Hand-over note: bench dispensing arm

I visited a contract assembler of small electronic housings. Operators there dose glue and load parts by hand, and the dosing varies from shift to shift. They want a four-axis SCARA arm that stands on the bench. Others in the trade ask for the same, so plan for 600 a year.

**Work**
- Reach 600 mm, vertical stroke 200 mm, rated load 5 kg.
- Trays stand ahead and to both sides: 220 to 600 mm from the shoulder axis, up to 110° either side of straight ahead. Nothing stands behind.
- The tool end works from 140 mm above the bench to 30 mm below it.
- 3.5 m/s at full reach from the shoulder alone, 1 m/s vertically, four tool turns a second.
- Repeatability ±0.02 mm in the plane.

**Fit**
- Bench: four M8 on 186 x 152 mm, two 6 mm pins 186 mm apart.
- Foot with its sockets within 240 x 300 mm. A shelf hangs 800 mm above the bench.
- At most 28 kg.
- Tool holders clamp on a Ø20 h7 shank with a 1 mm flat. A 12 mm line must pass down the tool axis.
- On the outer arm: two 6 mm air lines, one 4 mm, and a 26-pin D-type socket. A valve or camera up to 40 mm wide goes under the arm.

**Supply and safety**
- Their cabinet feeds 220 V servos, 1,550 W in all, and holds the emergency stop.
- The tool must not drop when power is cut. An operator must be able to free it by hand.
- The arm must still know its position after being switched off, and routine upkeep must not lose it.
- Dry indoor air, no washdown.

**Us**
We build small machines, with our own machining and assembly. We can carry one permanent mould for this product, no more. One fitter builds each arm by hand, so no unit he lifts into place may exceed 12 kg.

**Design reasoning**

**What the load asks of a stretched arm**

The worst case is 5 kg at 600 mm. That is 1.8 kg m² about the shoulder; the arm adds an estimated 2.6, so I plan for 4.5 kg m². The weight of load and arm tips the shoulder by an estimated 80 N m.

Two equal links of 300 mm give the reach and fold closest. With the elbow at 145°, the tool comes in to 2 x 300 x cos 72.5° = 180 mm, inside the 220 asked. The shoulder turns 130° each way.

**Shoulder and elbow: no room for backlash**

One arc minute of play at 600 mm is 0.17 mm, against ±0.02 allowed. That rules out an ordinary planetary gearbox. Both joints get strain wave reducers whose own crossed roller bearings carry the arm.

The shoulder has a 750 W servo, 2.39 N m, and a size 25 unit. Its flexspline is fixed, so the ratio is 81. The motor could give 2.39 x 81 = 194 N m, but the reducer allows 63 rated and 137 peak, and that is what counts. 137 / 4.5 = 30 rad/s², which reaches 3.5 m/s at the tool in about 0.19 s. The limit of 375°/s is 3.9 m/s at full reach and needs 5,060 rpm of the motor's 6,000.

The elbow has a 400 W servo and a size 20 unit at 51 to 1, for 25 N m rated, 56 peak and 600°/s. Its motor could sit in the base and drive by belt. That takes 1.25 kg off the elbow, or 0.11 of the 4.5 kg m², and puts belt stretch into the position. The motor stays on the elbow, shaft down.

Neither joint has a brake, since gravity doesn't turn them. M12 screws with urethane sleeves stop both just past their range.

**One shaft that both slides and turns**

A vertical slide with its own roll motor would lift a motor of over 1 kg and its cable at each stroke. Instead one hollow Ø20 shaft carries a ball screw groove and spline tracks, with a turning nut for each. Neither motor rises with it, and the 14 mm bore passes the customer's line.

For the stroke, a 200 W servo drives the screw nut by belt, 26 to 36 teeth, with 20 mm lead: 5,000 x 26/36 x 20 / 60 = 1,204 mm/s. Load and shaft weigh about 55 N; the drive is rated 220 N, 440 peak.

The roll needs about 16 to 1. In one belt stage, a 20-tooth pulley of 3 mm pitch would need a partner of 320 teeth, 306 mm across, in a nose 140 wide. Two stages do it: 20 to 96, then 18 to 60. That gives 0.64 x 16 = 10.2 N m before losses, rated 9, and 5,000 x 6 / 16 = 1,875°/s, rated 1,823. At the 18 N m peak the last belt pulls 18 / 0.0477 = 377 N, hence 5 mm pitch and 25 mm width.

Turning the spline nut alone would screw the shaft up or down, so the controller turns the screw nut with it. At full roll this takes 101 mm/s from the stroke and leaves 1.1 m/s. For the same reason one brake can't hold the load: the shaft would spin down through a held screw nut, or slide down through a held spline nut. Both servos are the same braked type.

**Lining up two nuts**

Two nuts that each fixed their own axis would bend the shaft between them. The lower nut's adapter fits its bore within 0.06 mm and sets the axis. The upper nut's housing floats 0.15 mm each way until the shaft has drawn it into line, and is then screwed tight. Only after that is its belt tensioned.

**Getting twelve leads past two joints**

Motor shafts fill both joint axes, so cables can't pass there without offset motors and more belts. Nine cables and wires and three air tubes go over the arm in a conduit, from the back of the base to a panel above the elbow. Both ends swivel, and a clip behind each takes the pull. The panel stands on its own steel brackets, so the cover carries no cable load.

The price is space. The folded arm can reach its own conduit and plugs, so the controller locks a zone behind the shoulder, 270 wide and 260 deep. The customer has nothing there.

**Castings, bar, sheet and the one mould**

A base milled from solid would start as 208 x 242 x 175 mm of aluminium, about 24 kg. Die casting needs a permanent die for each piece. At 600 a year the base and both links are sand cast in A356, with draft, 2.5 mm of stock on most machined faces and bosses that a mill reaches from few sides.

The one mould goes to the ABS cover, the large double-curved piece. Formed sheet would thin at the turret round the shaft and need trimming at rim and holes. Nut carriers, flanges and large nut pulleys are 6061 bar, turned so that pilot and seat share one chucking. Plates and brackets are laser-cut steel.

Motors, reducers, screw spline, belts, the other pulleys and bearings are bought.

**Building and servicing it alone**

The fitter builds the shoulder drive into the base, sets the inner link on it, and completes the outer link on the bench. That last unit is the heaviest, at an estimated 10 kg. It is joined from below, through an opening that a cap then closes. Harness, panels and cover follow.

For belt work, four screws free the cover. Its window passes the panel, its 43 mm hole passes the 40 mm collar, and it slides up the conduit. Four cells keep the motors' encoders alive when the power is off. They ride in a drawer at the rear behind two screws and are changed one at a time while the others keep the count.

**Check against the brief**

- Reach, stroke: met, 600 mm; 204 mm between stops, 200 used.
- Tool height: met, from 159 mm above the bench to 41 below (asked: 140 and 30).
- Work area: met, 180 to 600 mm and 130° each way for 220 to 600 and 110°. The nearest tray edge, 220 x sin 110° = 207 mm aside, is outside the locked zone's 135.
- Speeds: met by the drives, 3.9 m/s, 1.2 m/s and 5 turns a second against 3.5, 1 and 4.
- Load of 5 kg: drives sized for it; acceleration to be tested. The reducer bearings' tilting ratings must still be checked, at the shoulder against the 80 N m.
- Repeatability: to be tested.
- Bench holes, shank, line, air, signals: met, 186 x 152 mm with pins 186 apart, Ø20 h7 with a 1 mm flat, 14 mm bore for 12, two 6 mm lines and one 4 mm, 26 pins. Four M5 threads under the arm take the valve or camera, with room for 44 mm against 40.
- Foot: met, 208 x 262 mm with sockets, within 240 x 300.
- Height: the conduit's crown is near 667 mm with the arm out to the side. It rises as the arm swings back; to be tested there against 800.
- Mass: met, 22.8 kg specified; the pieces add up to an estimated 25, still under 28.
- Lifted units: met by estimate, 10 kg against 12.
- Moulds: met, one, for the cover.
- Supply: met, 750 + 400 + 200 + 200 = 1,550 W at 220 V.
- No drop: met by two brakes of 1.3 N m; the weight puts at most 0.13 on either. They hold through the belts, so a broken belt would let the tool fall. At rest the weight adds at most 6 N to a belt (55 x 20 / (2π x 28.6), at the 36-tooth pulley), so a break is likelier in motion. Before release the bench must get a guard, which the customer has yet to accept, that stops the drives before a hand gets under the tool.
- Freeing the tool by hand: met by a release button while the cabinet supplies 24 V; missed with the power off. Before release the cabinet must get a 24 V battery, still to be agreed with the customer, that feeds the brakes only while the button is pressed. Pressing the button also lets the load sink, so it needs a label that says to hold the tool first. The model still lacks this label, the battery and the guard.
- Position kept: provided for; a cell change is to be tested. Replacing a belt loses the stroke's or roll's zero; whether the customer allows that is still to be asked.

Weak spots: at the bottom of the stroke the shaft hangs 243 mm below its nut. With 5 kg at its tip and a round 20 m/s² it bends about 0.4 mm (100 x 243³ / (3 x 206,000 x 5,970)), and more with the nuts' give or a longer tool, so settling time needs testing. A runaway at full speed, about 100 J, would dent the base's stop rib. Before release the 3 mm urethane sleeve there must give way to a buffer sized for that energy. The shaft runs without bellows, which suits dry air only.

design.py (build123d, millimetres) builds the pieces and their assembly, and ends with product, the parts list, where each made piece names the folder of its shop programs. Its other words: bodies: what moves as one, the first standing still; joins: how the copies of a body hold; joints: a tree, each at 0 in the pose drawn; stops: copies that meet at the end of a range; couples: gears, screws, belts and cables; cables: drawn only; order: each copy with the way it comes from, and how far; show: about six seconds of the product at work; stands: false if it is held, hung or bolted down; mounted: what a wall, door or bench holds; yearly: how many are made in a year; spec: the ratings, loads, sizes and flows of such a product; drives: what moves each axis; tools: tool points with their payload; unit: two parts of one bought reducer or screw. Part 1 of 4:

FILE: design.py
"""Four-axis SCARA robot: 600 mm reach, 200 mm stroke, 5 kg rated load."""

import functools
import math
from bisect import bisect
from collections import namedtuple
from itertools import accumulate

from build123d import *


def polar(r, angle):
    return r * math.cos(math.radians(angle)), r * math.sin(math.radians(angle))


def slope(angle):
    return math.tan(math.radians(angle))


def circle_of(d, count, start=0, x=0):
    """Evenly spaced places on a circle whose centre lies at x."""
    return [(x + u, v) for u, v in (polar(d / 2, start + 360 * k / count) for k in range(count))]


def both_sides(xs, y):
    return [(x, side * y) for side in (1, -1) for x in xs]


# Tapped holes: thread, places, the face they start in, which way they run, and the length of the thread.
Taps = namedtuple("Taps", "d places face way depth through", defaults=[False])
# Blind pin holes, reamed H7, given like the tapped ones.
Reamed = namedtuple("Reamed", "d places face way depth")
# A slot for a setting gauge: the x of its axis, the radii of its ends, its angle, the face it lies in and which way it sinks.
Gauge = namedtuple("Gauge", "x start end turn face way")
# Strain wave unit: spigots, length, outer ring's length, bolt circles and thread, flexspline's bore, O-ring bores.
Reducer = namedtuple("Reducer", "housing_d output_d length ring housing_pcd output_pcd m cam_d housing_seal output_seal")
# Servo motor: square, length, flange, spigot, bolt circle and its thread, shaft, key (0: a flat).
Servo = namedtuple("Servo", "square length flange spigot pcd m shaft shaft_length key")
# HTD belt: pitch, pitch line to land, back; the belt's tooth and the pulley's groove, each as crown radius, height and corner radius.
Tooth = namedtuple("Tooth", "pitch land back crown groove")
Belt = namedtuple("Belt", "tooth teeth small large width z")

PITCH = {3: 0.5, 4: 0.7, 5: 0.8, 6: 1, 8: 1.25, 12: 1.75, 32: 1.5}
CLEAR = {3: 3.4, 4: 4.5, 5: 5.5, 6: 6.6, 8: 9}
FIT, LEAD_IN, STOCK = 0.04, 0.5, 2.5  # play of a spigot, chamfer at a seat, machining stock on castings
CORED, CAST_FILLET = 2 * STOCK + 2, 3  # how much smaller a bore is cast, and the radius of cast corners and edges
EDGE_BREAK = 0.3  # on every cut edge of the castings that a hand or a lead meets
KEY_DEPTH = {4: 2.5, 5: 3, 6: 3.5}  # DIN 6885, in the shaft
REAM_STOCK, REAM_ROOM = 0.2, 1.5  # a reamed hole is drilled so much smaller and deeper


def belt_span(belt):
    """The distance between the axes at which an endless belt is taut."""
    r1, r2 = (n * belt.tooth.pitch / math.tau for n in (belt.small, belt.large))
    span = belt.teeth * belt.tooth.pitch / 2
    for _ in range(40):
        a = math.asin((r2 - r1) / span)
        span = (belt.teeth * belt.tooth.pitch - r1 * (math.pi - 2 * a) - r2 * (math.pi + 2 * a)) / (2 * math.cos(a))
    return span


def pulley_d(tooth, teeth):
    return teeth * tooth.pitch / math.pi - 2 * tooth.land


# Every z is a height above the table. The base's front is -y; each link lies along its own +x.
LINK_1, LINK_2 = 300, 300
SHOULDER_ANGLE, ELBOW_ANGLE = 90, -55
J1_RANGE, J2_RANGE, J4_RANGE = 130, 145, 360  # the buffers of J1 and J2 meet their stops 2 to 3 degrees further on
# The folded arm can reach its own conduit, base and plugs. The controller keeps the tool point out of a zone behind J1, 135 to each side and 260 deep,
# and is shipped with that zone locked; outside it the arm clears them by 10 or more.
# Zeroing: a 6 mm gauge plate slides into two slots that line up when J1 or J2 is straight. A fork on the quill's flat enters a slot in the nose
# for J4, and J3 counts from its upper stop
GAUGE_W, GAUGE_DEPTH = 6, 3

# Bought drives
MOTOR_750 = Servo(80, 118, 10, 70, 90, 6, 19, 35, 6)
MOTOR_400 = Servo(60, 105, 8, 50, 70, 5, 14, 30, 5)
MOTOR_200 = Servo(60, 101, 8, 50, 70, 4, 11, 30, 0)  # with its brake; the quill stays up only if both of its nuts are held
MOTOR_SPIGOT_H, PLUG_OUT, PLUG_APART, PLUG_BACK = 3, 11, 9, 16
SIZE_25 = Reducer(110, 85, 37, 22, 102, 77, 4, 61, 86, 66)
SIZE_20 = Reducer(90, 70, 33.5, 18, 84, 62, 3, 49, 70, 53)
J1_RATIO, J2_RATIO, HOUSING_SCREWS, OUTPUT_SCREWS, SEAL_CORD, SEAL_GROOVE, SEAL_GROOVE_W = 80, 50, 12, 16, 1.5, 1.15, 2.1
WASHER_D, WASHER_T, WASHER_HOLES = 36, 4, circle_of(28, 3, 60)
HTD_3M, HTD_5M = Tooth(3, 0.381, 0.85, (0.87, 1.17, 0.28), (0.95, 1.35, 0.3)), Tooth(5, 0.572, 1.17, (1.49, 2.06, 0.43), (1.6, 2.25, 0.48))
J3_BELT = Belt(HTD_5M, 65, 26, 36, 10, 292)
J4_SHORT_BELT = Belt(HTD_3M, 110, 20, 96, 15, 292)  # 118 N at J4's peak torque, 6.4 teeth in mesh
J4_LONG_BELT = Belt(HTD_5M, 105, 18, 60, 25, 263.5)  # 377 N, 7.8 teeth in mesh
J3_MOTOR_X = LINK_2 - belt_span(J3_BELT)
LAYSHAFT_X = LINK_2 - belt_span(J4_LONG_BELT)
J4_MOTOR_X = LAYSHAFT_X - belt_span(J4_SHORT_BELT)

# Base
FOOT_W, FOOT_FRONT, FOOT_T, FOOT_CORNER, RELIEF_W, RELIEF_H = 208, -96, 17, 30, 144, 5.5
FOOT_HOLES = [(x, y) for y in (-56, 96) for x in (-93, 93)]  # for M8
FOOT_PIN_HOLES = Reamed(6, [(x, 20) for x, _ in FOOT_HOLES[:2]], 0, 1, 8)  # for a round and a diamond pin in the table
BASE_R, BASE_TOP, BASE_WALL, BASE_DRAFT = 82.5, 162, 7, 1
BASE_REAR, SHOULDER_TOP, SHOULDER_ARCH, SHOULDER_BLEND, SHOULDER_FOOT, SHOULDER_EDGE = 146, 135, 150, 45, 111, 6
BASE_DECK, BASE_BORE, ROOM_CORNER = 148, 120, 20
RIB_IN, RIB_OUT, RIB_TOP, RIB_ANGLE = 81, 100, 175, 22  # the stop rib behind the ring
CONDUIT_Y, CONDUIT_SEAT, CONDUIT_SEAT_D = 119, 136, 48
REAR_PANEL_Z, REAR_PANEL, REAR_WINDOW, SHEET_T = 60, (150, 108), (124, 92, 9), 2
REAR_PANEL_T, REAR_WINDOW_DEPTH, STANDOFF_D = 4, 11, 4.2
REAR_SCREWS = both_sides((-69, 69), 38)  # in the panel's plane
POWER_SOCKET_AT, SIGNAL_SOCKET_AT, REAR_USER_AT = (24, -25), (-16, -25), (-22, 20)
POWER_THREAD, SIGNAL_THREAD, SOCKET_FLAT = 28, 24, 1  # the two differ in shell, gender and key, and a flat keeps each from turning
REAR_AIR = [((34, 7), 6), ((34, 30), 6), ((15, 18), 4)]
REAR_EARTH_AT = (-2, 2)  # a screw on the outside, for the second earth lead that servo drives ask for
# The earth bar stands behind the panel, with a terminal each for the power socket, the four motors and the base
EARTH_BAR_U, EARTH_BAR, EARTH_BAR_L, EARTH_BAR_WAYS, EARTH_BAR_PITCH = 50, 10, 80, 6, 10
EARTH_BAR_VS = [(k - (EARTH_BAR_WAYS - 1) / 2) * EARTH_BAR_PITCH for k in range(EARTH_BAR_WAYS)]
EARTH_BAR_FIXINGS = [(0, EARTH_BAR_VS[0] - EARTH_BAR_PITCH), (0, EARTH_BAR_VS[-1] + EARTH_BAR_PITCH)]
BOTTOM_W, BOTTOM_FRONT, BOTTOM_CORNER = 160, -82, 12
BASE_BOTTOM_TAPS = Taps(4, [(x, y) for x, y in ((-57, -57), (57, -57), (72, 138), (-72, 138))], RELIEF_H, 1, 9)
BASE_TOP_TAPS = Taps(6, circle_of(138, 6), BASE_TOP, -1, BASE_TOP - BASE_DECK, True)
BASE_REAR_TAPS, ROOM_DRAFT = Taps(4, REAR_SCREWS, 0, -1, 14, True), 1.2
# A post hangs behind the window, in the panel's coordinates; its milled face stays bare, and takes the harness clip and two earth terminals
HANGER_FROM, HANGER_TO, HANGER_V, HANGER_FACE, HANGER_T, HANGER_SEAT_W = 12, 50, 37.5, -39.5, 10, 16
HANGER_CLIP_TAP = Taps(5, [(21, HANGER_V)], HANGER_FACE, -1, HANGER_T, True)
HANGER_EARTH_TAPS = Taps(4, [(33, HANGER_V), (44, HANGER_V)], HANGER_FACE, -1, HANGER_T, True)
RING_DOWEL_L, BASE_DOWEL_HOLE = 12, Reamed(5, [polar(69, 270)], BASE_TOP, -1, 7)  # clocks the J1 motor flange

# The encoder cells and their board ride in a drawer of their own, which comes out of the connector panel after two screws. It stands on edge, so that its floor
# parts them from the harness, and they face sideways, clear of the controller's plugs. In its frame x is across, y points out, and z rises from under its floor
DRAWER_U, DRAWER_W, DRAWER_L, DRAWER_H, DRAWER_BEND = -35.5, 72, 84, 28, 2
DRAWER_FRONT_W, DRAWER_EAR_Z, DRAWER_CORNER, DRAWER_SCREW_X, DRAWER_SCREW_Z = 98, 5, 3, 43, 14
DRAWER_OPENING = (-0.5, 24.5, DRAWER_W + 2)  # from and to in z, and across
BOARD_Y, BOARD, BOARD_CORNER, BOARD_T, BOARD_STANDOFF = -65, (70, 36), 2, 1.6, 6
BOARD_HOLES = both_sides((-30, 30), 13)
CELL_D, CELL_L, CELL_Y, CELL_XS = 14.5, 25, -17, (-25.5, -8.5, 8.5, 25.5)
HOLDER, HOLDER_RISE, HOLDER_SEAT, HOLDER_WALL, HOLDER_LEG, HOLDER_ARM, HOLDER_WRAP = (62, 14), 6, 4, 1.2, 4.2, 0.8, 10
HOLDER_HOLES = [(x, CELL_Y) for x in (CELL_XS[0], CELL_XS[-1])]
PLUG_XS, PLUG_MOUTH, PLUG_WIRE_Z = (-21, -7, 7, 21), 17.5, 2.5  # four two-way cell plugs on the board's outer edge, and four three-way outlets to the encoders on its inner edge

# J1 motor flange: the dark ring
RING_D, RING_TOP, J1_MOTOR_Z, J1_REDUCER_Z, RING_COUNTERBORE = 158, 175, 157, 173, (11, 6.5)
J1_FLANGE = [(MOTOR_750.spigot, J1_MOTOR_Z, LEAD_IN), (BASE_BORE - 0.1, J1_MOTOR_Z, 1), (BASE_BORE - 0.1, BASE_TOP), (RING_D, BASE_TOP, 0.5), (RING_D, RING_TOP, 0.8),
             (SIZE_25.housing_d, RING_TOP, LEAD_IN), (SIZE_25.housing_d, J1_REDUCER_Z), (MOTOR_750.spigot, J1_REDUCER_Z, LEAD_IN)]
J1_MOTOR_TAPS = Taps(MOTOR_750.m, circle_of(MOTOR_750.pcd, 4, 45), J1_MOTOR_Z, 1, 11.6)
J1_REDUCER_TAPS = Taps(SIZE_25.m, circle_of(SIZE_25.housing_pcd, HOUSING_SCREWS), J1_REDUCER_Z, -1, 9.5)
RING_DOWEL_HOLE, RING_GAUGE = BASE_DOWEL_HOLE._replace(d=5.02, way=1, depth=6), Gauge(0, 59, 86, 30, RING_TOP, -1)
J1_MOTOR_SEAL = 74  # keeps the reducer's grease from running down the motor's spigot
GENERATOR_WASHER = [(CLEAR[4], 0), (WASHER_D, 0, 0.5), (WASHER_D, WASHER_T, 0.5), (CLEAR[4], WASHER_T)]

# Inner link
ARM_R, ARM_Z, ARM_CROWN, ARM_ARCH, LINK_DRAFT = 67, 178, 235, 270, 2
SHOULDER_BOSS_R, SHOULDER_BOSS_TOP, CAP_T = 64, 238.5, 3
ELBOW_BOSS_R, ELBOW_BOSS_TOP, LUG_R, LUG_ANGLE = 54, 244, 78, 23
ARM_WALL, ARM_RIB, ARM_WEB = 6, 5, 12
ARM_RIB_XS = (108, 152), (180, 224)  # the ends of the two ribs, which meet the wall apart so that no heavy knot freezes last
J1_OUTPUT_Z, J1_RECESS, J1_RECESS_Z, CAP_BORE = J1_REDUCER_Z + SIZE_25.length, 114, 202, 98
J2_REDUCER_Z = 249
J2_OUTPUT_Z, J2_RECESS, J2_RECESS_Z = J2_REDUCER_Z - SIZE_20.length, 94, 225
ELBOW_WELL, ELBOW_CAP_D, ELBOW_CAP_Z, THIN_T = 106, 124, 181.5, 1.5
J1_OUTPUT_HOLES, J2_OUTPUT_HOLES = circle_of(SIZE_25.output_pcd, OUTPUT_SCREWS), circle_of(SIZE_20.output_pcd, OUTPUT_SCREWS, 0, LINK_1)
ELBOW_CAP_PCD = 116
ELBOW_CAP_TAPS = Taps(3, circle_of(ELBOW_CAP_PCD, 4, 45, LINK_1), ELBOW_CAP_Z, 1, 6)
# Each stop is a class 12.9 socket screw, whose head a polyurethane sleeve covers over its whole height.
STOP_M, STOP_L, STOP_BOSS, BUFFER_D, BUFFER_BORE, BUFFER_H = 12, 25, 28, 24, 17.5, 12
J1_STOP_TAPS = Taps(STOP_M, [polar(93, a) for a in (-19, 19)], ARM_Z, 1, STOP_L + 3)
SHOULDER_GAUGE, LUG_GAUGE = Gauge(0, 50, 74, RING_GAUGE.turn + 90, ARM_Z, 1), Gauge(LINK_1, 58, 85, 180, ELBOW_BOSS_TOP, -1)
# An O-ring holds the shoulder cap, so that a blade under its rim lifts it off the reducer's screws; a vent lets the air out from under it
CAP_SPIGOT, CAP_DEPTH, CAP_SEAL, CAP_GROOVE_D, CAP_GROOVE_W, CAP_GROOVE_Z, CAP_VENT = CAP_BORE - 0.12, 7, 95, CAP_BORE - 2 * SEAL_GROOVE, 2, -2.5, polar(46.3, 180 / OUTPUT_SCREWS)
SHOULDER_CAP = [(0, 0), (CAP_BORE - 7, 0), (CAP_BORE - 7, -CAP_DEPTH), (CAP_SPIGOT, -CAP_DEPTH, 1), (CAP_SPIGOT, CAP_GROOVE_Z - CAP_GROOVE_W), (CAP_GROOVE_D, CAP_GROOVE_Z - CAP_GROOVE_W),
                (CAP_GROOVE_D, CAP_GROOVE_Z), (CAP_SPIGOT, CAP_GROOVE_Z), (CAP_SPIGOT, 0), (2 * SHOULDER_BOSS_R, 0, 0.6), (2 * SHOULDER_BOSS_R, CAP_T, 1), (0, CAP_T)]

# Outer link
TRAY_R, NOSE_R, SEAM, TRAY_Z, NOSE_Z, TRAY_BOSS_Z, NOSE_BLEND = 76, 70, 293, 254, 234, 247, 17
TRAY_WALL, TRAY_FLOOR, REBATE_LIP, DECK = 6.5, 260, 2.3, 288  # DECK: the cover's rebate and the pads inside it
TRAY_RIB_W, TRAY_RIB_OUT = 14, 3  # the upright rib at the rear
J2_PAD_Z, J2_BORE, J2_FLANGE_D, J2_MOTOR_Z = 262, 60, 102, 271
NOSE_BORE, NOSE_RECESS, ADAPTER_Z, ADAPTER_SEAT = 104, 124, 237, 247
# The spline nut's adapter sets the quill's axis, within 0.06 of the bore's. The screw nut's housing floats 0.15 each way, so that the quill can draw it into line;
# it is screwed tight with the quill in both nuts and before its belt pulls, and its four screws then hold some 4 kN sideways.
ADAPTER_SPIGOT, HOUSING_SPIGOT, HOUSING_CLEAR = NOSE_BORE - 0.12, NOSE_BORE - 0.3, 5.8
POST_D, POST_Y, POST_XS, J3_PLATE_Z, J4_PLATE_Z = 14, 48, (-8, 20), 323, 310
BRIDGE_XS, BRIDGE_POST_Y, BRIDGE_Z, BRACKET_XS, BRACKET_FOOT_Y, NOSE_BOSS_PCD = (-16, 16), 54, 310, (-10, 18), 60, 114
J2_REDUCER_TAPS = Taps(SIZE_20.m, circle_of(SIZE_20.housing_pcd, HOUSING_SCREWS), J2_REDUCER_Z, 1, 8.5)
J2_FLANGE_TAPS = Taps(4, circle_of(92, 4, 45), J2_PAD_Z, -1, 8)
J2_STOP_GAP = 3  # between the stop's buffer and the cast crown of the inner link, over which it swings
J2_STOP_TAPS = Taps(STOP_M, [(73, 0)], ARM_CROWN + J2_STOP_GAP + BUFFER_H, 1, STOP_L + 1, True)
TRAY_GAUGE, NOSE_GAUGE = Gauge(0, 65, 86, 180, TRAY_Z, 1), Gauge(LINK_2, 56, 75, 180, NOSE_Z, 1)
# For a dispensing valve or a camera up to 44 wide, ahead of x = 170, where the inner link never passes under it
ACCESSORY_TAPS = Taps(5, both_sides((178, 210), 14), TRAY_Z, 1, TRAY_FLOOR - TRAY_Z, True)
CLAMPING_TAPS = ACCESSORY_TAPS._replace(places=both_sides((105,), 28))  # hold the casting on the mill
TRAY_EARTH_R, TRAY_EARTH_ANGLES = 62, (150, 210)  # two lugs whose milled tops stay bare
TRAY_EARTH_TAPS = Taps(4, [polar(TRAY_EARTH_R, a) for a in TRAY_EARTH_ANGLES], DECK, -1, 9.5)
ADAPTER_PCD, HOUSING_HOLES = 113, [polar(NOSE_BOSS_PCD / 2, a) for a in (35, 105, -105, -35)]
ADAPTER_TAPS = Taps(4, circle_of(ADAPTER_PCD, 6, 0, LINK_2), ADAPTER_SEAT, 1, TRAY_FLOOR - ADAPTER_SEAT, True)
HOUSING_TAPS = Taps(5, [(LINK_2 + x, y) for x, y in HOUSING_HOLES], DECK, -1, 12.5)
BRIDGE_TAPS = Taps(5, both_sides([LAYSHAFT_X + x for x in BRIDGE_XS], BRIDGE_POST_Y), BRIDGE_Z, -1, 12.5)
BRACKET_TAPS = Taps(4, both_sides(BRACKET_XS, BRACKET_FOOT_Y), DECK, -1, 9.5)
J3_POST_TAPS = Taps(5, both_sides([J3_MOTOR_X + x for x in POST_XS], POST_Y), J3_PLATE_Z, -1, 12.5)
J4_POST_TAPS = Taps(5, both_sides([J4_MOTOR_X + x for x in POST_XS], POST_Y), J4_PLATE_Z, -1, 12.5)
POSTS = J4_POST_TAPS, BRIDGE_TAPS, J3_POST_TAPS
J2_FLANGE = [(MOTOR_400.spigot, J2_PAD_Z - 4, LEAD_IN), (J2_BORE - FIT, J2_PAD_Z - 4, LEAD_IN), (J2_BORE - FIT, J2_PAD_Z), (J2_FLANGE_D, J2_PAD_Z, 0.5),
             (J2_FLANGE_D, J2_MOTOR_Z, 0.5), (MOTOR_400.spigot, J2_MOTOR_Z, LEAD_IN)]
J2_MOTOR_TAPS = Taps(MOTOR_400.m, circle_of(MOTOR_400.pcd, 4, 45), J2_MOTOR_Z, -1, J2_MOTOR_Z - J2_PAD_Z, True)

# Quill, and its two nuts
QUILL_D, QUILL_BORE, QUILL_TIP, QUILL_TOP, LEAD, SPLINE_GROOVES = 20, 14, 141, 548, 20, 6  # tool end: 20 h7 with a flat
COLLAR_D, COLLAR_T, COLLAR_SLIT, COLLAR_SCREW, COLLAR_SEAT, COLLAR_COUNTERBORE, LOWER_COLLAR_Z = 40, 10, 1.6, 14.5, 4.5, 7.5, 172
# The upper collar bears on a DIN 7993 wire ring in the quill, and hoops it in its groove
SNAP_WIRE, SNAP_GAP, SNAP_Z = 2, 4, QUILL_TOP - 3
HOOP_D, HOOP_Z = QUILL_D + SNAP_WIRE + 0.1, COLLAR_T - (QUILL_TOP - SNAP_Z) - SNAP_WIRE / 2
COLLAR = [(QUILL_D, 0, 0.5), (COLLAR_D, 0, 0.5), (COLLAR_D, COLLAR_T, 0.5), (HOOP_D, COLLAR_T, 0.3), (HOOP_D, HOOP_Z), (QUILL_D, HOOP_Z)]
SPLINE_NUT_Z, SPLINE_NUT_TOP, SPLINE_NUT_END, SPLINE_FLANGE_Z = 202, 261, 36, 251
SCREW_NUT_Z, SCREW_NUT_TOP, SCREW_FLANGE_Z = 300, 345, 323
# That collar lands on a buffer; a PTFE-faced washer keeps it from locking against the turning nut
THRUST_BORE, THRUST_D, THRUST_T, QUILL_BUFFER_H = 22, 38, 1.5, 7.5
THRUST_Z = SCREW_NUT_TOP + QUILL_BUFFER_H
NUT_D, NUT_RING, NUT_FLANGE, NUT_FLANGE_T, NUT_HOLES = 40, 48, 64, 6, circle_of(56, 6, 30)
SPLINE_PULLEY_HOLES, SCREW_PULLEY_HOLES = circle_of(30, 4, 45), circle_of(31, 4, 45)
PULLEY_BORE, PULLEY_HUB, PULLEY_PILOT, PULLEY_WEB, PULLEY_HOLLOW = 22, 46, 3, 8, 82
J3_UP, J3_DOWN = SPLINE_NUT_Z - LOWER_COLLAR_Z - COLLAR_T, THRUST_Z + THRUST_T - QUILL_TOP + COLLAR_T  # from stop to stop; the working stroke ends 2 mm short of each
ADAPTER = [(NUT_RING, ADAPTER_Z, LEAD_IN), (NOSE_RECESS - 0.6, ADAPTER_Z, 0.3), (NOSE_RECESS - 0.6, ADAPTER_SEAT, 0.5), (ADAPTER_SPIGOT, ADAPTER_SEAT),
           (ADAPTER_SPIGOT, SPLINE_FLANGE_Z, LEAD_IN), (NUT_RING, SPLINE_FLANGE_Z, LEAD_IN)]
ADAPTER_COUNTERBORE = (7.5, 4.5)
SPLINE_RING_TAPS = Taps(4, NUT_HOLES, SPLINE_FLANGE_Z, -1, SPLINE_FLANGE_Z - ADAPTER_Z, True)
NUT_COVER_TAPS = Taps(3, circle_of(84, 3, 0), ADAPTER_Z, 1, 6)
HOUSING_FOOT, HOUSING_D, HOUSING_ROOM, HOUSING_ROOF, HOUSING_WELL, HOUSING_WELL_Z = 9, 80, 68, 311, 100.5, 291
BELT_WINDOWS = [(48, HOUSING_WELL_Z), (33, 306)]  # for the J4 long belt and the J3 belt: half width, top
PILOT_END = -14  # the pilot's lip ends square here, before the wide window would thin it to an edge
NUT_HOUSING = [(HOUSING_WELL, DECK - 4), (HOUSING_SPIGOT, DECK - 4, LEAD_IN), (HOUSING_SPIGOT, DECK), (NOSE_RECESS, DECK, 0.5), (NOSE_RECESS, DECK + HOUSING_FOOT, 0.3),
               (HOUSING_D, DECK + HOUSING_FOOT), (HOUSING_D, SCREW_FLANGE_Z, 1), (NUT_RING, SCREW_FLANGE_Z, LEAD_IN), (NUT_RING, HOUSING_ROOF, 0.5), (HOUSING_ROOM, HOUSING_ROOF),
               (HOUSING_ROOM, HOUSING_WELL_Z, 0.5), (HOUSING_WELL, HOUSING_WELL_Z)]
SCREW_RING_TAPS = Taps(4, NUT_HOLES, SCREW_FLANGE_Z, -1, SCREW_FLANGE_Z - HOUSING_ROOF, True)

# Belt drives
PLATE_T, PLATE_FRONT, PLATE_BACK, PLATE_Y, PLATE_BEND, SLOT_TRAVEL = 4, 33, -32, 57, 3, 3
TAB_X, TAB_Y, TAB_RELIEF, TAB_DROP, TAB_SCREW_DROP = -26, 39, 4, 17, 9
PULLEY_MARGIN, PULLEY_FLANGE, MOTOR_HUB_D, J3_PULLEY_HUB, J4_PULLEY_HUB = 1, 1, 22, (304, 318), (282, 290)
# Both pulleys of the intermediate shaft hang under two 6202 bearings, 48 apart; the lower one takes 630 N.
BEARING_BORE, BEARING_RACE, BEARING_D, BEARING_W, BEARING_ZS, LAYSHAFT_END, LAYSHAFT_D = 15, 21.4, 35, 11, (312, 360), 12, 20
BEARING_SEAT = BEARING_BORE + 0.01  # m5
BRIDGE_BACK, BRIDGE_FRONT, BRIDGE_Y, BRIDGE_T, BRIDGE_CORNER, BRIDGE_BOSS, BRIDGE_TOP, BRIDGE_LIP = -28, 24, 61, 10, 3, 45, 376, 30
BRIDGE_SLOTS, JACK_Z, JACK_L = both_sides(BRIDGE_XS, BRIDGE_POST_Y), BRIDGE_Z + BRIDGE_T / 2, 10  # two set screws push against the rear clamping screws, and draw the long belt taut
CIRCLIP_Z, CIRCLIP_T, CIRCLIP_GROOVE = BEARING_ZS[1] + BEARING_W, 1.5, (37, 1.6)  # DIN 472, 35 x 1.5
BEARING_SPACER = [(BRIDGE_LIP, BEARING_ZS[0] + BEARING_W), (BEARING_D - 0.1, BEARING_ZS[0] + BEARING_W, 0.3), (BEARING_D - 0.1, BEARING_ZS[1], 0.3), (BRIDGE_LIP, BEARING_ZS[1])]
LAYSHAFT_KEY, LAYSHAFT_KEY_L, LAYSHAFT_KEY_Z, LAYSHAFT_Z = 4, 36, 288, 268
END_WASHER, END_WASHER_Z = (4.3, 15, 3), LAYSHAFT_Z - 0.5  # sunk in the lower pulley, it clamps both pulleys and the bearing against the shaft's collar
WHEEL_HUB, WHEEL_HOLLOW, WHEEL_WEB = 28, 78, 6
LAYSHAFT = [(0, LAYSHAFT_Z), (LAYSHAFT_END - 0.02, LAYSHAFT_Z, 0.5), (LAYSHAFT_END - 0.02, BEARING_ZS[0] + 0.5), (BEARING_SEAT, BEARING_ZS[0] + 0.5, 0.5),
            (BEARING_SEAT, BEARING_ZS[0] + BEARING_W), (LAYSHAFT_D, BEARING_ZS[0] + BEARING_W, 0.3), (LAYSHAFT_D, BEARING_ZS[1], 0.3), (BEARING_SEAT, BEARING_ZS[1]),
            (BEARING_SEAT, CIRCLIP_Z, 0.5), (0, CIRCLIP_Z)]
LAYSHAFT_TAP = Taps(4, [(0, 0)], LAYSHAFT_Z, 1, 8.5)

# Cover
COVER_INSET, COVER_WALL = 2.8, 3
ROOF_Z, ROOF_SLOPE, ROOF_FLAT, ROOF_R = 480, 7, 140, 450  # height over the elbow, fall, end of the flat, radius beyond it
LEAN_REAR, LEAN_SIDE, LEAN_NOSE, REAR_SQUARENESS = 8, 3.5, 2, 3  # the rear turns from a circle at the rim to a superellipse at the roof
EDGE_REAR, EDGE_NOSE = (17, 17), (46, 72)  # the roof's rounded edge: across, down
CREASE_H, CREASE_SLOPE, CREASE_END, CREASE_FADE = 63, 16, 120, 12
TURRET_R, TURRET_TOP, TURRET_STEP, TURRET_HOLE, TURRET_BLEND = 29, 465, 6, 43, 8  # the upper collar sinks through the hole; the belts lie beyond a finger's length below it

# User panel, in the plane of the roof
PANEL_FROM, PANEL_TO, PANEL_W, PANEL_T = -2, 128, 74, 4
PANEL_SCREWS, COVER_SCREWS = both_sides((8, 100), 32), both_sides((-10, 136), 32)
CONDUIT_AT, CONDUIT_D, FITTING_THREAD, FITTING_BORE, FITTING_H = (30, 0), 34, 32, 27, 32
# The harness in the conduit: each lead's diameter, and its place off the middle as a radius and an angle from the arch's inside
BUNDLE = {"user cable": (7, 7, 94), "J2 power": (6, 7.3, 5), "J3 power": (6, 2.1, 320), "J4 power": (6, 7.4, 279), "J2 encoder": (5, 8, 47), "J3 encoder": (5, 8, 141),
          "J4 encoder": (5, 7.6, 322), "air tube 1": (6, 7.4, 231), "air tube 2": (6, 7.3, 183), "air tube 3": (4, 3.5, 145), "earth wire": (3, 4, 49), "button cable": (3, 3.3, 208)}
# A rubber-lined P-clip grips the bundle behind each fitting. The leads lie 21 across, each against its neighbours, and the outer eight sink 0.1 to 0.5 into the liner.
# The upper clip stands on a standoff in the left bracket, and a key reaches it through the right one
CLIP_D, CLIP_W, CLIP_T, CLIP_LINER, CLIP_RIM, CLIP_BEND, CLIP_SCREW, CLIP_END, CLIP_DROP = 20, 12, 0.8, 1.5, 1.2, 1.5, 20, 26, 18
CLIP_AXIS, CLIP_LEGS = CLIP_D / 2 + CLIP_LINER + CLIP_T, 2 * CLIP_T + 0.2
CLIP_POST_M = 5  # both threads, major diameter
CLIP_POST_PITCH = 0.8  # thread pitch
CLIP_POST_L = 30  # length of the hexagon, the height that it gives
CLIP_POST_STUD = 8  # stud length
CLIP_POST_AF = 8  # width across flats
CLIP_POST_DEPTH = 10  # female thread depth
SWIVEL_Z, SWIVEL_NECK, SWIVEL_SEAT = 11, 36, 19  # the sleeve that grips the conduit turns on the fitting's neck
USER_AT, BUTTON_AT, BUTTON_THREAD, ROOF_EARTH_AT = (67, 0), (113, -13), 12, (3, 18)
ROOF_AIR = [((88, -14), 6), ((88, 14), 6), ((112, 13), 4)]
AIR_THREAD = {6: 14, 4: 12}
AIR_BACK, DSUB_BACK, SOCKET_BACK, BUTTON_BACK, TERMINAL_T, TERMINAL_L = 15, 10, 13, 18, 0.8, 15  # behind the panels
USER_PLUG, BUTTON_PLUG, PLUG_IN, PLUG_BEHIND = (21.5, 6), (7, 4.5), 5, 7  # keyed crimp plugs, which pass through the conduit
TERMINAL_D, SPRING_WASHER = 8, (4.1, 7.6, 0.9)
DSUB_HOLES, DSUB_BODY, DSUB_CUTOUT = [(-16.65, 0), (16.65, 0)], (27.5, 10.7), (28.8, 11.6)  # IEC 60807 shell size A
CLINCH_HOLE = 5.4  # for M4 self-clinching nuts
BRACKET_Y, BRACKET_BEND, BRACKET_LEG, BRACKET_TOP, BRACKET_FLANGE_Y, BRACKET_TOE, BRACKET_KNEE, BRACKET_BEAM = 44, 2, (-17, 26), (-16, 142), 26, 65.5, 400, 22


# ---------------------------------------------------------------- features

def ease(t):
    t = min(max(t, 0), 1)
    return t * t * (3 - 2 * t)


def rod(d, z0, z1, x=0, y=0):
    return Solid.make_cylinder(d / 2, abs(z1 - z0), Plane((x, y, min(z0, z1))))


def cone(d0, d1, z0, z1, x=0, y=0):
    return Solid.make_cone(d0 / 2, d1 / 2, abs(z1 - z0), Plane((x, y, z0), x_dir=(1, 0, 0), z_dir=(0, 0, z1 - z0)))


def peg(d, z0, z1, x=0, y=0, draft=LINK_DRAFT):
    """A cast round of diameter d at z1, which grows by its draft toward z0."""
    return cone(d + 2 * abs(z1 - z0) * slope(draft), d, z0, z1, x, y)


def cored(d, mouth, floor, x=0):
    """The rough of a blind bore as it is cast: smaller, with stock on its floor and a round corner."""
    end = floor + math.copysign(STOCK, mouth - floor)
    hole = peg(d - CORED, mouth, end, x)
    return hole.fillet(CAST_FILLET, hole.edges().filter_by_position(Axis.Z, end - 0.01, end + 0.01))


def block(x0, x1, y0, y1, z0, z1):
    return Solid.make_box(x1 - x0, y1 - y0, z1 - z0, Plane((x0, y0, z0)))


def slab(z0, z1):
    return block(-300, 700, -300, 300, z0, z1)


def arch(r, top, start, end, along):
    """A lying cylinder whose crown is at top."""
    origin, way = ((start, 0, top - r), (1, 0, 0)) if along == "x" else ((0, start, top - r), (0, 1, 0))
    return Solid.make_cylinder(r, end - start, Plane(origin, x_dir=(0, 0, -1), z_dir=way))


def cut(*solids):
    add(list(solids), mode=Mode.SUBTRACT)


def drill(places, d, z0, z1):
    cut(*(rod(d, z0, z1, x, y) for x, y in places))


def seat(d, mouth, floor, x=0):
    """A bore with a lead-in at its mouth."""
    way = math.copysign(1, floor - mouth)
    cut(rod(d, mouth, floor, x))
    cut(cone(d + 2 * LEAD_IN, d, mouth, mouth + way * LEAD_IN, x))


def drilled_depth(taps):
    return taps.depth + 2 * PITCH[taps.d]


def tap(taps, at=Location()):
    """Threads at their major diameter; a blind one has its core hole and drill point below it."""
    core, end = taps.d - PITCH[taps.d], taps.face + taps.way * drilled_depth(taps)
    hole = rod(taps.d, taps.face - taps.way * 0.5, taps.face + taps.way * (taps.depth + 2 * taps.through))
    if not taps.through:
        hole = hole.fuse(rod(core, taps.face, end), cone(core, 0, end, end + taps.way * core / 2 * slope(20)))
    cut(*(at * Pos(x, y) * hole for x, y in taps.places))


def ream(holes):
    core, end = holes.d - REAM_STOCK, holes.face + holes.way * (holes.depth + REAM_ROOM)
    hole = rod(holes.d, holes.face, holes.face + holes.way * holes.depth).fuse(rod(core, holes.face, end), cone(core, 0, end, end + holes.way * core / 2 * slope(20)))
    cut(*(Pos(x, y) * hole for x, y in holes.places))


def chamfered(profile):
    """The corners (r, z) of a turned section, given as (diameter, z) or (diameter, z, chamfer)."""
    points, out = [Vector(p[0] / 2, p[1]) for p in profile], []
    for k, p in enumerate(profile):
        sides = (points[k - 1], points[(k + 1) % len(points)])
        out += [points[k] + (q - points[k]).normalized() * p[2] for q in sides] if len(p) > 2 else [points[k]]
    return [(p.X, p.Y) for p in out]


def turned(profile):
    with BuildPart() as part:
        with BuildSketch(Plane.XZ):
            with BuildLine():
                Polyline(chamfered(profile), close=True)
            make_face()
        revolve(axis=Axis.Z)
    return part.part


def ring(bore, d, thick):
    return turned([(bore, 0), (d, 0), (d, thick), (bore, thick)])


def seal_groove(bore, z):
    return Pos(0, 0, z) * ring(bore + SEAL_CORD - SEAL_GROOVE_W, bore + SEAL_CORD + SEAL_GROOVE_W, SEAL_GROOVE)


def prism(face, z0, z1):
    return Solid.extrude(Pos(0, 0, z0) * face, (0, 0, z1 - z0))


def drafted(face, z0, z1, draft):
    """A face at z0, drawn in by the draft on its way to z1."""
    solid = Solid.extrude_taper(face if face.normal_at().Z > 0 else -face, (0, 0, abs(z1 - z0)), draft)
    return Pos(0, 0, z0) * (solid if (solid.center().Z > 0) == (z1 > z0) else solid.mirror(Plane.XY))


def rounded(w, h, r, x=0, y=0):
    with BuildSketch() as plan:
        with Locations((x, y)):
            RectangleRounded(w, h, r)
    return plan.face()


def slot(length, w, x=0, y=0, turn=0):
    with BuildSketch() as plan:
        with Locations((x, y)):
            SlotOverall(length, w, rotation=turn)
    return plan.face()


def gauge_outline(gauge):
    return Pos(gauge.x, 0) * Rot(0, 0, gauge.turn) * slot(gauge.end - gauge.start, GAUGE_W, (gauge.start + gauge.end) / 2)


def gauge_slot(gauge):
    cut(prism(gauge_outline(gauge), gauge.face - gauge.way, gauge.face + gauge.way * GAUGE_DEPTH))


def d_shape(w, h):
    """The outline of a D-type shell."""
    with BuildSketch() as plan:
        Trapezoid(w, h, 80)
        fillet(plan.vertices(), 2)
    return plan.face()


def hexagon(across, z0, z1):
    with BuildSketch() as plan:
        RegularPolygon(across / 2, 6, major_radius=False)
    return prism(plan.face(), z0, z1)


def oval(r1, r2, length):
    """Two circles on the x axis, joined by their tangents."""
    a = math.degrees(math.acos((r1 - r2) / length))
    (x1, y1), (x2, y2) = polar(r1, a), polar(r2, a)
    return Face(Wire([Edge.make_three_point_arc((x1, y1), (-r1, 0), (x1, -y1)), Edge.make_line((x1, -y1), (length + x2, -y2)),
                      Edge.make_three_point_arc((length + x2, -y2), (length + r2, 0), (length + x2, y2)), Edge.make_line((length + x2, y2), (x1, y1))]))


def flared(r, z_top, blend, z_foot, z_end):
    """A round boss, whose side sweeps out in a concave blend to z_foot and ends at z_end."""
    way = math.copysign(1, z_top - z_foot)
    rise = min(abs(z_top - z_foot), blend)
    out = r + math.sqrt(blend ** 2 - (blend - rise) ** 2)
    with BuildPart() as boss:
        with BuildSketch(Plane.XZ):
            with BuildLine():
                neck = [(r - (abs(z_top - z_foot) - blend) * slope(LINK_DRAFT), z_top)] if abs(z_top - z_foot) > blend else []
                Polyline((out, z_foot), (out, z_end), (0, z_end), (0, z_top), *neck, (r, z_foot + way * rise))
                RadiusArc((r, z_foot + way * rise), (out, z_foot), -way * blend)
            make_face()
        revolve(axis=Axis.Z)
    return boss.part


def sector(r1, r2, half, corner):
    """Part of a ring, about +x, with round corners."""
    with BuildSketch() as plan:
        with BuildLine():
            ThreePointArc(polar(r1, -half), (r1, 0), polar(r1, half))
            Line(polar(r1, half), polar(r2, half))
            ThreePointArc(polar(r2, half), (r2, 0), polar(r2, -half))
            Line(polar(r2, -half), polar(r1, -half))
        make_face()
        fillet(plan.vertices(), corner)
    return plan.face()


FLIP = Rot(180, 0, 0)
ALONG_X = Rot(0, 90, 0)
REAR = Pos(0, BASE_REAR, REAR_PANEL_Z) * Rot(-90, 0, 0) * Rot(0, 0, 180)
ROOF = Pos(0, 0, ROOF_Z) * Rot(0, ROOF_SLOPE, 0)
DRAWER_IN_PANEL = Plane((DRAWER_U, 0, REAR_PANEL_T), x_dir=(0, -1, 0), z_dir=(-1, 0, 0)).location


# ---------------------------------------------------------------- base

def base_plan(r, rear, corner):
    with BuildSketch() as plan:
        with BuildLine():
            Polyline((r, 0), (r, rear), (-r, rear), (-r, 0))
            ThreePointArc((-r, 0), (0, -r), (r, 0))
        make_face()
        fillet(plan.vertices().group_by(Axis.Y)[-1], corner)
    return plan.face()


BASE_TOP_R = BASE_R - (BASE_TOP + 2 * STOCK) * slope(BASE_DRAFT)


def base_room():
    """What the core forms: the room for motor and cables, and the rough bore for the motor flange."""
    with BuildPart() as room:
        add(drafted(base_plan(BASE_R - BASE_WALL, BASE_REAR - BASE_WALL + 1, ROOM_CORNER), -STOCK - 1, BASE_DECK, ROOM_DRAFT))
        neck = flared(BASE_TOP_R - BASE_WALL - 1.5, BASE_DECK + 10, SHOULDER_BLEND + BASE_WALL, SHOULDER_FOOT - BASE_WALL, 50)
        cut(slab(90, 200) - neck - arch(SHOULDER_ARCH - BASE_WALL, SHOULDER_TOP - BASE_WALL - 3, 0, 200, "y"))
        ceiling = room.faces().sort_by(Axis.Z)[-1].edges()
        fillet(ceiling, 2)
        add(peg(BASE_BORE - CORED, BASE_DECK - 1, BASE_TOP + STOCK))
        hanger = rounded(HANGER_TO - HANGER_FROM, HANGER_T + STOCK, CAST_FILLET, -(HANGER_FROM + HANGER_TO) / 2, BASE_REAR + HANGER_FACE + (STOCK - HANGER_T) / 2)
        cut(drafted(hanger, REAR_PANEL_Z + HANGER_V - HANGER_SEAT_W / 2 + 0.5, SHOULDER_TOP, -ROOM_DRAFT))
    return room.part


def base_body():
    """The base's outside as cast, with stock on its foot, top and rear."""
    top, rear = BASE_TOP + STOCK, BASE_REAR + 2 * STOCK
    with BuildPart() as base:
        add(drafted(base_plan(BASE_R, rear, 7), -STOCK, top, BASE_DRAFT))
        neck = flared(BASE_TOP_R - 0.4, top + 1, SHOULDER_BLEND, SHOULDER_FOOT, 50)
        cut(slab(100, 200) - neck - arch(SHOULDER_ARCH, SHOULDER_TOP, 0, 200, "y"))
        fillet([e for e in base.edges() if SHOULDER_FOOT < (p := e.position_at(0.5)).Z < SHOULDER_TOP and abs(p.X) > BASE_TOP_R], SHOULDER_EDGE)
        with BuildSketch() as foot:
            with Locations((0, (FOOT_FRONT + rear + 0.8) / 2)):
                Rectangle(FOOT_W, rear + 0.8 - FOOT_FRONT)
            fillet(foot.vertices().group_by(Axis.Y)[0], FOOT_CORNER)
            fillet(foot.vertices().group_by(Axis.Y)[-1], FOOT_CORNER - 12)
        plate = drafted(foot.face(), -STOCK, FOOT_T, LINK_DRAFT)
        add(plate.fillet(CAST_FILLET, plate.edges().group_by(Axis.Z)[-1]))
        fillet(base.edges().filter_by_position(Axis.Z, FOOT_T - 0.01, FOOT_T + 0.01).filter_by(lambda e: abs(e.center().X) < BASE_R and -BASE_R < e.center().Y < 100), CAST_FILLET)
        add(drafted(Rot(0, 0, 90) * sector(RIB_IN - 5, RIB_OUT, RIB_ANGLE, 4), SHOULDER_TOP - 6, RIB_TOP, 1.2))
        add(peg(CONDUIT_SEAT_D - 1, SHOULDER_TOP - 4, CONDUIT_SEAT + STOCK, 0, CONDUIT_Y))
    return base.part


def bottom_plan(gap, rear):
    with BuildSketch() as plan:
        with Locations((0, (BOTTOM_FRONT - gap + rear) / 2)):
            Rectangle(BOTTOM_W + 2 * gap, rear - BOTTOM_FRONT + gap)
        fillet(plan.vertices().group_by(Axis.Y)[0], BOTTOM_CORNER + gap)
    return plan.face()


HANGER_SEAT = (4, HANGER_V), (HANGER_TO - CAST_FILLET, HANGER_V)  # the ends of its middle line


def make_base():
    with BuildPart() as base:
        add(base_body())
        cut(base_room())
        cut(slab(-10, 0), block(-150, 150, BASE_REAR, 200, -10, 200))
        cut(block(-RELIEF_W / 2, RELIEF_W / 2, -150, 200, -1, RELIEF_H))
        cut(prism(bottom_plan(0.5, 200), -1, RELIEF_H))
        cut(rod(2 * RIB_IN, BASE_TOP, RIB_TOP + 1))
        seat(BASE_BORE, BASE_TOP, BASE_DECK - 2)
        cut(rod(CONDUIT_SEAT_D, CONDUIT_SEAT, RIB_TOP + 1, 0, CONDUIT_Y))
        drill([(0, CONDUIT_Y)], FITTING_THREAD, CONDUIT_SEAT, CONDUIT_SEAT - 14)
        cut(REAR * prism(rounded(*REAR_WINDOW), -REAR_WINDOW_DEPTH, 1))
        (u0, v), (u1, _) = HANGER_SEAT
        cut(REAR * prism(slot(u1 - u0 + HANGER_SEAT_W, HANGER_SEAT_W, (u0 + u1) / 2, v), HANGER_FACE, 0))
        drill(FOOT_HOLES, CLEAR[8], -1, FOOT_T + 1)
        ream(FOOT_PIN_HOLES)
        ream(BASE_DOWEL_HOLE)
        tap(BASE_TOP_TAPS)
        tap(BASE_BOTTOM_TAPS)
        for taps in (BASE_REAR_TAPS, HANGER_CLIP_TAP, HANGER_EARTH_TAPS):
            tap(taps, REAR)
    return base.part


def bottom_plate_outline():
    with BuildSketch() as plan:
        add(bottom_plan(0, BASE_REAR - 0.5))
        with Locations(BASE_BOTTOM_TAPS.places):
            Circle(CLEAR[4] / 2, mode=Mode.SUBTRACT)
    return plan.face()


def make_bottom_plate():
    with BuildPart() as plate:
        extrude(bottom_plate_outline(), SHEET_T, dir=(0, 0, 1))
    return plate.part


def socket_outline(d):
    """A circular socket's threaded body, with its flat."""
    with BuildSketch() as plan:
        Circle(d / 2)
        with Locations((0, d - SOCKET_FLAT)):
            Rectangle(d, d, mode=Mode.SUBTRACT)
    return plan.face()


REAR_JACKS = [(REAR_USER_AT[0] + y, REAR_USER_AT[1] + x) for x, y in DSUB_HOLES]
ROOF_JACKS = [(USER_AT[0] + y, USER_AT[1] + x) for x, y in DSUB_HOLES]
EARTH_BAR_HOLES = [(EARTH_BAR_U, v) for _, v in EARTH_BAR_FIXINGS]
DRAWER_SCREWS = both_sides((DRAWER_U - DRAWER_SCREW_Z,), DRAWER_SCREW_X)
STANDOFF_PLACES = [(x, BOARD_Y + y) for x, y in BOARD_HOLES]


def connector_panel_outline():
    z0, z1, across = DRAWER_OPENING
    holes = [(POWER_SOCKET_AT, socket_outline(POWER_THREAD + 0.4)), (SIGNAL_SOCKET_AT, socket_outline(SIGNAL_THREAD + 0.4)), (REAR_USER_AT, Rot(0, 0, 90) * d_shape(*DSUB_CUTOUT)),
             ((DRAWER_U - (z0 + z1) / 2, 0), rounded(z1 - z0, across, 1))]
    with BuildSketch() as plan:
        RectangleRounded(*REAR_PANEL, 4)
        for places, d in [(REAR_SCREWS + EARTH_BAR_HOLES, CLEAR[4]), *(([at], AIR_THREAD[tube] + 0.4) for at, tube in REAR_AIR)]:
            with Locations(places):
                Circle(d / 2, mode=Mode.SUBTRACT)
        add([Pos(*at) * hole for at, hole in holes], mode=Mode.SUBTRACT)
    return plan.face()


def make_connector_panel():
    with BuildPart() as panel:
        extrude(connector_panel_outline(), REAR_PANEL_T, dir=(0, 0, 1))
        drill(REAR_JACKS, 3, 0, REAR_PANEL_T)
        drill([REAR_EARTH_AT, *DRAWER_SCREWS], 4, 0, REAR_PANEL_T)
    return panel.part


def make_earth_bar():
    with BuildPart() as bar:
        Box(EARTH_BAR, EARTH_BAR_L, EARTH_BAR)
        drill(EARTH_BAR_FIXINGS, 4, -EARTH_BAR, EARTH_BAR)
        cut(*(Pos(0, v) * ALONG_X * rod(4, -EARTH_BAR, EARTH_BAR) for v in EARTH_BAR_VS))
    return bar.part


def drawer_floor():
    with BuildSketch() as plan:
        with Locations((0, -DRAWER_BEND)):
            Rectangle(DRAWER_W, DRAWER_L - DRAWER_BEND, align=(Align.CENTER, Align.MAX))
        fillet(plan.vertices().group_by(Axis.Y)[0], DRAWER_CORNER)
    return plan.face()


def drawer_front():
    """The drawer's front in x and z, from the end of its bend, with an ear for each screw."""
    with BuildSketch() as plan:
        with Locations((0, DRAWER_BEND + SHEET_T)):
            Rectangle(DRAWER_W, DRAWER_EAR_Z, align=(Align.CENTER, Align.MIN))
        add(rounded(DRAWER_FRONT_W, DRAWER_H - DRAWER_EAR_Z, DRAWER_CORNER, 0, (DRAWER_H + DRAWER_EAR_Z) / 2))
        with Locations((DRAWER_SCREW_X, DRAWER_SCREW_Z), (-DRAWER_SCREW_X, DRAWER_SCREW_Z)):
            Circle(CLEAR[4] / 2, mode=Mode.SUBTRACT)
    return plan.face()


def make_battery_drawer():
    with BuildPart() as drawer:
        extrude(drawer_floor(), SHEET_T, dir=(0, 0, 1))
        with BuildSketch(Plane.YZ.offset(-DRAWER_W / 2)):
            with Locations((-DRAWER_BEND, DRAWER_BEND + SHEET_T)):
                Circle(DRAWER_BEND + SHEET_T)
                Circle(DRAWER_BEND, mode=Mode.SUBTRACT)
                Rectangle(DRAWER_H, DRAWER_H, align=(Align.MIN, Align.MAX), mode=Mode.INTERSECT)
        extrude(amount=DRAWER_W)
        extrude(Plane.XZ * drawer_front(), SHEET_T, dir=(0, 1, 0))
        drill(STANDOFF_PLACES, STANDOFF_D, 0, SHEET_T)
        drill(HOLDER_HOLES, 3, 0, SHEET_T)
    return drawer.part


def make_battery_board():
    with BuildPart() as board:
        extrude(rounded(*BOARD, BOARD_CORNER), BOARD_T)
        drill(BOARD_HOLES, 3.2, 0, BOARD_T)
    return board.part

def make_j1_motor_flange():
    with BuildPart() as flange:
        add(turned(J1_FLANGE))
        drill(BASE_TOP_TAPS.places, CLEAR[6], BASE_TOP, RING_TOP)
        drill(BASE_TOP_TAPS.places, RING_COUNTERBORE[0], RING_TOP - RING_COUNTERBORE[1], RING_TOP)
        cut(seal_groove(J1_MOTOR_SEAL, J1_MOTOR_Z))
        tap(J1_MOTOR_TAPS)
        tap(J1_REDUCER_TAPS)
        ream(RING_DOWEL_HOLE)
        gauge_slot(RING_GAUGE)
    return flange.part


def make_generator_washer():
    with BuildPart() as washer:
        add(turned(GENERATOR_WASHER))
        drill(WASHER_HOLES, CLEAR[3], 0, WASHER_T)
    return washer.part


# ---------------------------------------------------------------- inner link

def arm_pockets():
    """The pockets under the inner link, between its two hubs and its slanting ribs."""
    half = ARM_R - ARM_WALL
    with BuildSketch() as plan:
        with Locations((LINK_1 / 2, 0)):
            Rectangle(LINK_1, 2 * half)
        with Locations((0, 0), (LINK_1, 0)):
            Circle(half + 3, mode=Mode.SUBTRACT)
        for x, y in J1_STOP_TAPS.places:
            SlotCenterPoint((x * 0.8, y * 0.8), (x, y), STOP_BOSS - 2, mode=Mode.SUBTRACT)
        for k, (x0, x1) in enumerate(ARM_RIB_XS):
            SlotCenterPoint(((x0 + x1) / 2, 0), (x1, (half + 2) * (-1) ** k), ARM_RIB, mode=Mode.SUBTRACT)
    pockets = []
    for face in plan.faces():
        pockets.append(Face(face.outer_wire().offset_2d(-5.5).offset_2d(5.5)))
    return pockets


def inner_link_hollows():
    """What the core forms under the inner link: its pockets, and the rough bores of its two hubs."""
    bottom, under_crown = ARM_Z - STOCK - 0.5, arch(ARM_ARCH - ARM_WALL, ARM_CROWN - ARM_WALL, -100, 400, "x")
    pockets = [drafted(pocket, bottom, ARM_CROWN, LINK_DRAFT) & under_crown for pocket in arm_pockets()]
    return [*(pocket.fillet(CAST_FILLET, pocket.faces().sort_by(Axis.Z)[-1].edges()) for pocket in pockets),
            cored(J1_RECESS, bottom, J1_RECESS_Z).fuse(cored(SIZE_25.output_d, bottom, J1_OUTPUT_Z)), cored(ELBOW_WELL, bottom, J2_OUTPUT_Z - ARM_WEB, LINK_1)]


def inner_link_body():
    """The inner link's outside as cast, with stock under it, on its bosses and in their bores."""
    bottom, shoulder_top, elbow_top = ARM_Z - STOCK, SHOULDER_BOSS_TOP + STOCK, ELBOW_BOSS_TOP + STOCK
    with BuildPart() as link:
        add(drafted(oval(ARM_R, ARM_R, LINK_1), bottom, elbow_top + 1, LINK_DRAFT))
        shoulder = flared(SHOULDER_BOSS_R - 0.1, shoulder_top, 22, ARM_CROWN - 11, 200)
        elbow = Pos(LINK_1, 0) * flared(ELBOW_BOSS_R, elbow_top, 26, ARM_CROWN - 13, 200)
        cut(slab(210, 260) - arch(ARM_ARCH, ARM_CROWN, -100, 400, "x") - shoulder - elbow)
        add(drafted(Pos(LINK_1, 0) * Rot(0, 0, 180) * sector(ELBOW_BOSS_R - 6, LUG_R, LUG_ANGLE, 4), ARM_CROWN - 8, elbow_top - 0.5, LINK_DRAFT))
        rim = [e for e in link.edges() if ARM_CROWN - 10 < (p := e.position_at(0.5)).Z < ARM_CROWN + 2 and p.X > 0 and math.hypot(max(p.X - LINK_1, 0), p.Y) > ARM_R - 2.5]
        fillet(rim, CAST_FILLET)
        cut(cored(CAP_BORE, shoulder_top + 1, J1_OUTPUT_Z + ARM_WEB), cored(J2_RECESS, elbow_top + 1, J2_RECESS_Z, LINK_1))
    return link.part


def make_inner_link():
    with BuildPart() as link:
        add(inner_link_body())
        cut(*inner_link_hollows())
        cut(slab(ARM_Z - 10, ARM_Z), slab(ELBOW_BOSS_TOP, 260), block(-100, 100, -100, 100, SHOULDER_BOSS_TOP, 260))
        cut(rod(J1_RECESS, ARM_Z, J1_RECESS_Z), rod(J2_RECESS, J2_RECESS_Z, ELBOW_BOSS_TOP, LINK_1))
        seat(SIZE_25.output_d, J1_RECESS_Z, J1_OUTPUT_Z)
        seat(CAP_BORE, SHOULDER_BOSS_TOP, J1_OUTPUT_Z + ARM_WEB)
        seat(SIZE_20.output_d, J2_RECESS_Z, J2_OUTPUT_Z, LINK_1)
        cut(rod(ELBOW_WELL, ARM_Z, J2_OUTPUT_Z - ARM_WEB, LINK_1), rod(ELBOW_CAP_D + 0.6, ARM_Z, ELBOW_CAP_Z, LINK_1))
        drill(J1_OUTPUT_HOLES, CLEAR[SIZE_25.m], J1_OUTPUT_Z, J1_OUTPUT_Z + ARM_WEB)
        drill([CAP_VENT], CLEAR[SIZE_25.m], J1_RECESS_Z, J1_OUTPUT_Z + ARM_WEB)
        drill(J2_OUTPUT_HOLES, CLEAR[SIZE_20.m], J2_OUTPUT_Z - ARM_WEB, J2_OUTPUT_Z)
        tap(ELBOW_CAP_TAPS)
        tap(J1_STOP_TAPS)
        gauge_slot(SHOULDER_GAUGE)
        gauge_slot(LUG_GAUGE)
    return link.part


def make_shoulder_cap():
    with BuildPart() as cap:
        add(turned(SHOULDER_CAP))
    return cap.part


def disc_outline(d, holes, bore=0):
    with BuildSketch() as plan:
        Circle(d / 2)
        with Locations(holes):
            Circle(CLEAR[3] / 2, mode=Mode.SUBTRACT)
        if bore:
            Circle(bore / 2, mode=Mode.SUBTRACT)
    return plan.face()


def elbow_cap_outline():
    return disc_outline(ELBOW_CAP_D, [(x - LINK_1, y) for x, y in ELBOW_CAP_TAPS.places])


def make_elbow_cap():
    with BuildPart() as cap:
        extrude(elbow_cap_outline(), THIN_T)
    return cap.part


def make_stop_buffer():
    with BuildPart() as buffer:
        with BuildSketch():
            Circle(BUFFER_D / 2)
            Circle(BUFFER_BORE / 2, mode=Mode.SUBTRACT)
        extrude(amount=-BUFFER_H)
    return buffer.part


# ---------------------------------------------------------------- outer link

def tray_lug(x, y, d, top, turn):
    """A round-nosed lug that runs from a screw's place out into the wall."""
    dx, dy = polar(12, turn)
    return drafted(slot(d + 2 + 24, d + 2, x + dx, y + dy, turn), TRAY_FLOOR - 1, top, LINK_DRAFT)


def tray_room():
    """What the core forms: the tray's inside with its lugs and pads, and the quill's rough bore."""
    with BuildPart() as room:
        add(drafted(oval(TRAY_R - TRAY_WALL, NOSE_R - TRAY_WALL, LINK_2), SEAM + STOCK + 0.5, TRAY_FLOOR, LINK_DRAFT))
        fillet(room.edges().group_by(Axis.Z)[0], 4)
        cut(*(tray_lug(x, y, POST_D - 3, DECK + STOCK, turn) for (x, y), turn in zip(TRAY_EARTH_TAPS.places, TRAY_EARTH_ANGLES)))
        cut(*(tray_lug(x, y, POST_D - 3, DECK + STOCK, math.copysign(90, y)) for x, y in BRACKET_TAPS.places))
        cut(*(tray_lug(x, y, POST_D - 4, DECK - 2, math.copysign(90, y)) for posts in POSTS for x, y in posts.places))
        cut(*(tray_lug(LINK_2 + x * 0.96, y * 0.96, POST_D, DECK + STOCK, math.degrees(math.atan2(y, x))) for x, y in HOUSING_HOLES))
        cut(peg(J2_FLANGE_D + 2, TRAY_FLOOR - 1, J2_PAD_Z + STOCK), peg(STOP_BOSS, TRAY_FLOOR - 1, J2_STOP_TAPS.face + J2_STOP_TAPS.depth, *J2_STOP_TAPS.places[0]))
        add(peg(NOSE_BORE - CORED - 6, TRAY_FLOOR + 0.5, ADAPTER_SEAT - STOCK, LINK_2))
    return room.part


def motor_posts():
    return [peg(POST_D, TRAY_FLOOR - 1, posts.face + STOCK, x, y, 1.2) for posts in POSTS for x, y in posts.places]


def tray_body():
    """The outer link's outside as cast, with stock on its rim and under its bosses."""
    grow = STOCK * slope(LINK_DRAFT)
    with BuildPart() as tray:
        add(drafted(oval(TRAY_R + grow, NOSE_R + grow, LINK_2), SEAM + STOCK, NOSE_Z - STOCK, LINK_DRAFT))
        add(drafted(rounded(4 * TRAY_RIB_OUT, TRAY_RIB_W, TRAY_RIB_OUT, TRAY_RIB_OUT - TRAY_R), SEAM + STOCK, TRAY_Z - 1, LINK_DRAFT))
        nose_r = NOSE_R - (SEAM - NOSE_Z + STOCK) * slope(LINK_DRAFT) - 0.3
        nose = Pos(LINK_2, 0) * flared(nose_r, NOSE_Z - STOCK - 1, NOSE_BLEND, TRAY_Z + 0.2, TRAY_FLOOR)
        elbow = flared(ELBOW_BOSS_R - 2, TRAY_BOSS_Z - STOCK, 12, TRAY_Z + 0.2, TRAY_FLOOR)
        cut(slab(200, TRAY_Z) - nose - elbow - peg(STOP_BOSS, TRAY_FLOOR, J2_STOP_TAPS.face - STOCK, *J2_STOP_TAPS.places[0]))
        flanks = [e for e in tray.edges() if TRAY_BOSS_Z < (p := e.position_at(0.5)).Z < TRAY_Z + 0.1 and e.length > 2 * NOSE_BLEND and math.hypot(min(p.X, 0), p.Y) > NOSE_R - 3]
        fillet(flanks, CAST_FILLET)
        cut(cored(NOSE_RECESS, NOSE_Z - STOCK - 1, ADAPTER_SEAT, LINK_2))
    return tray.part
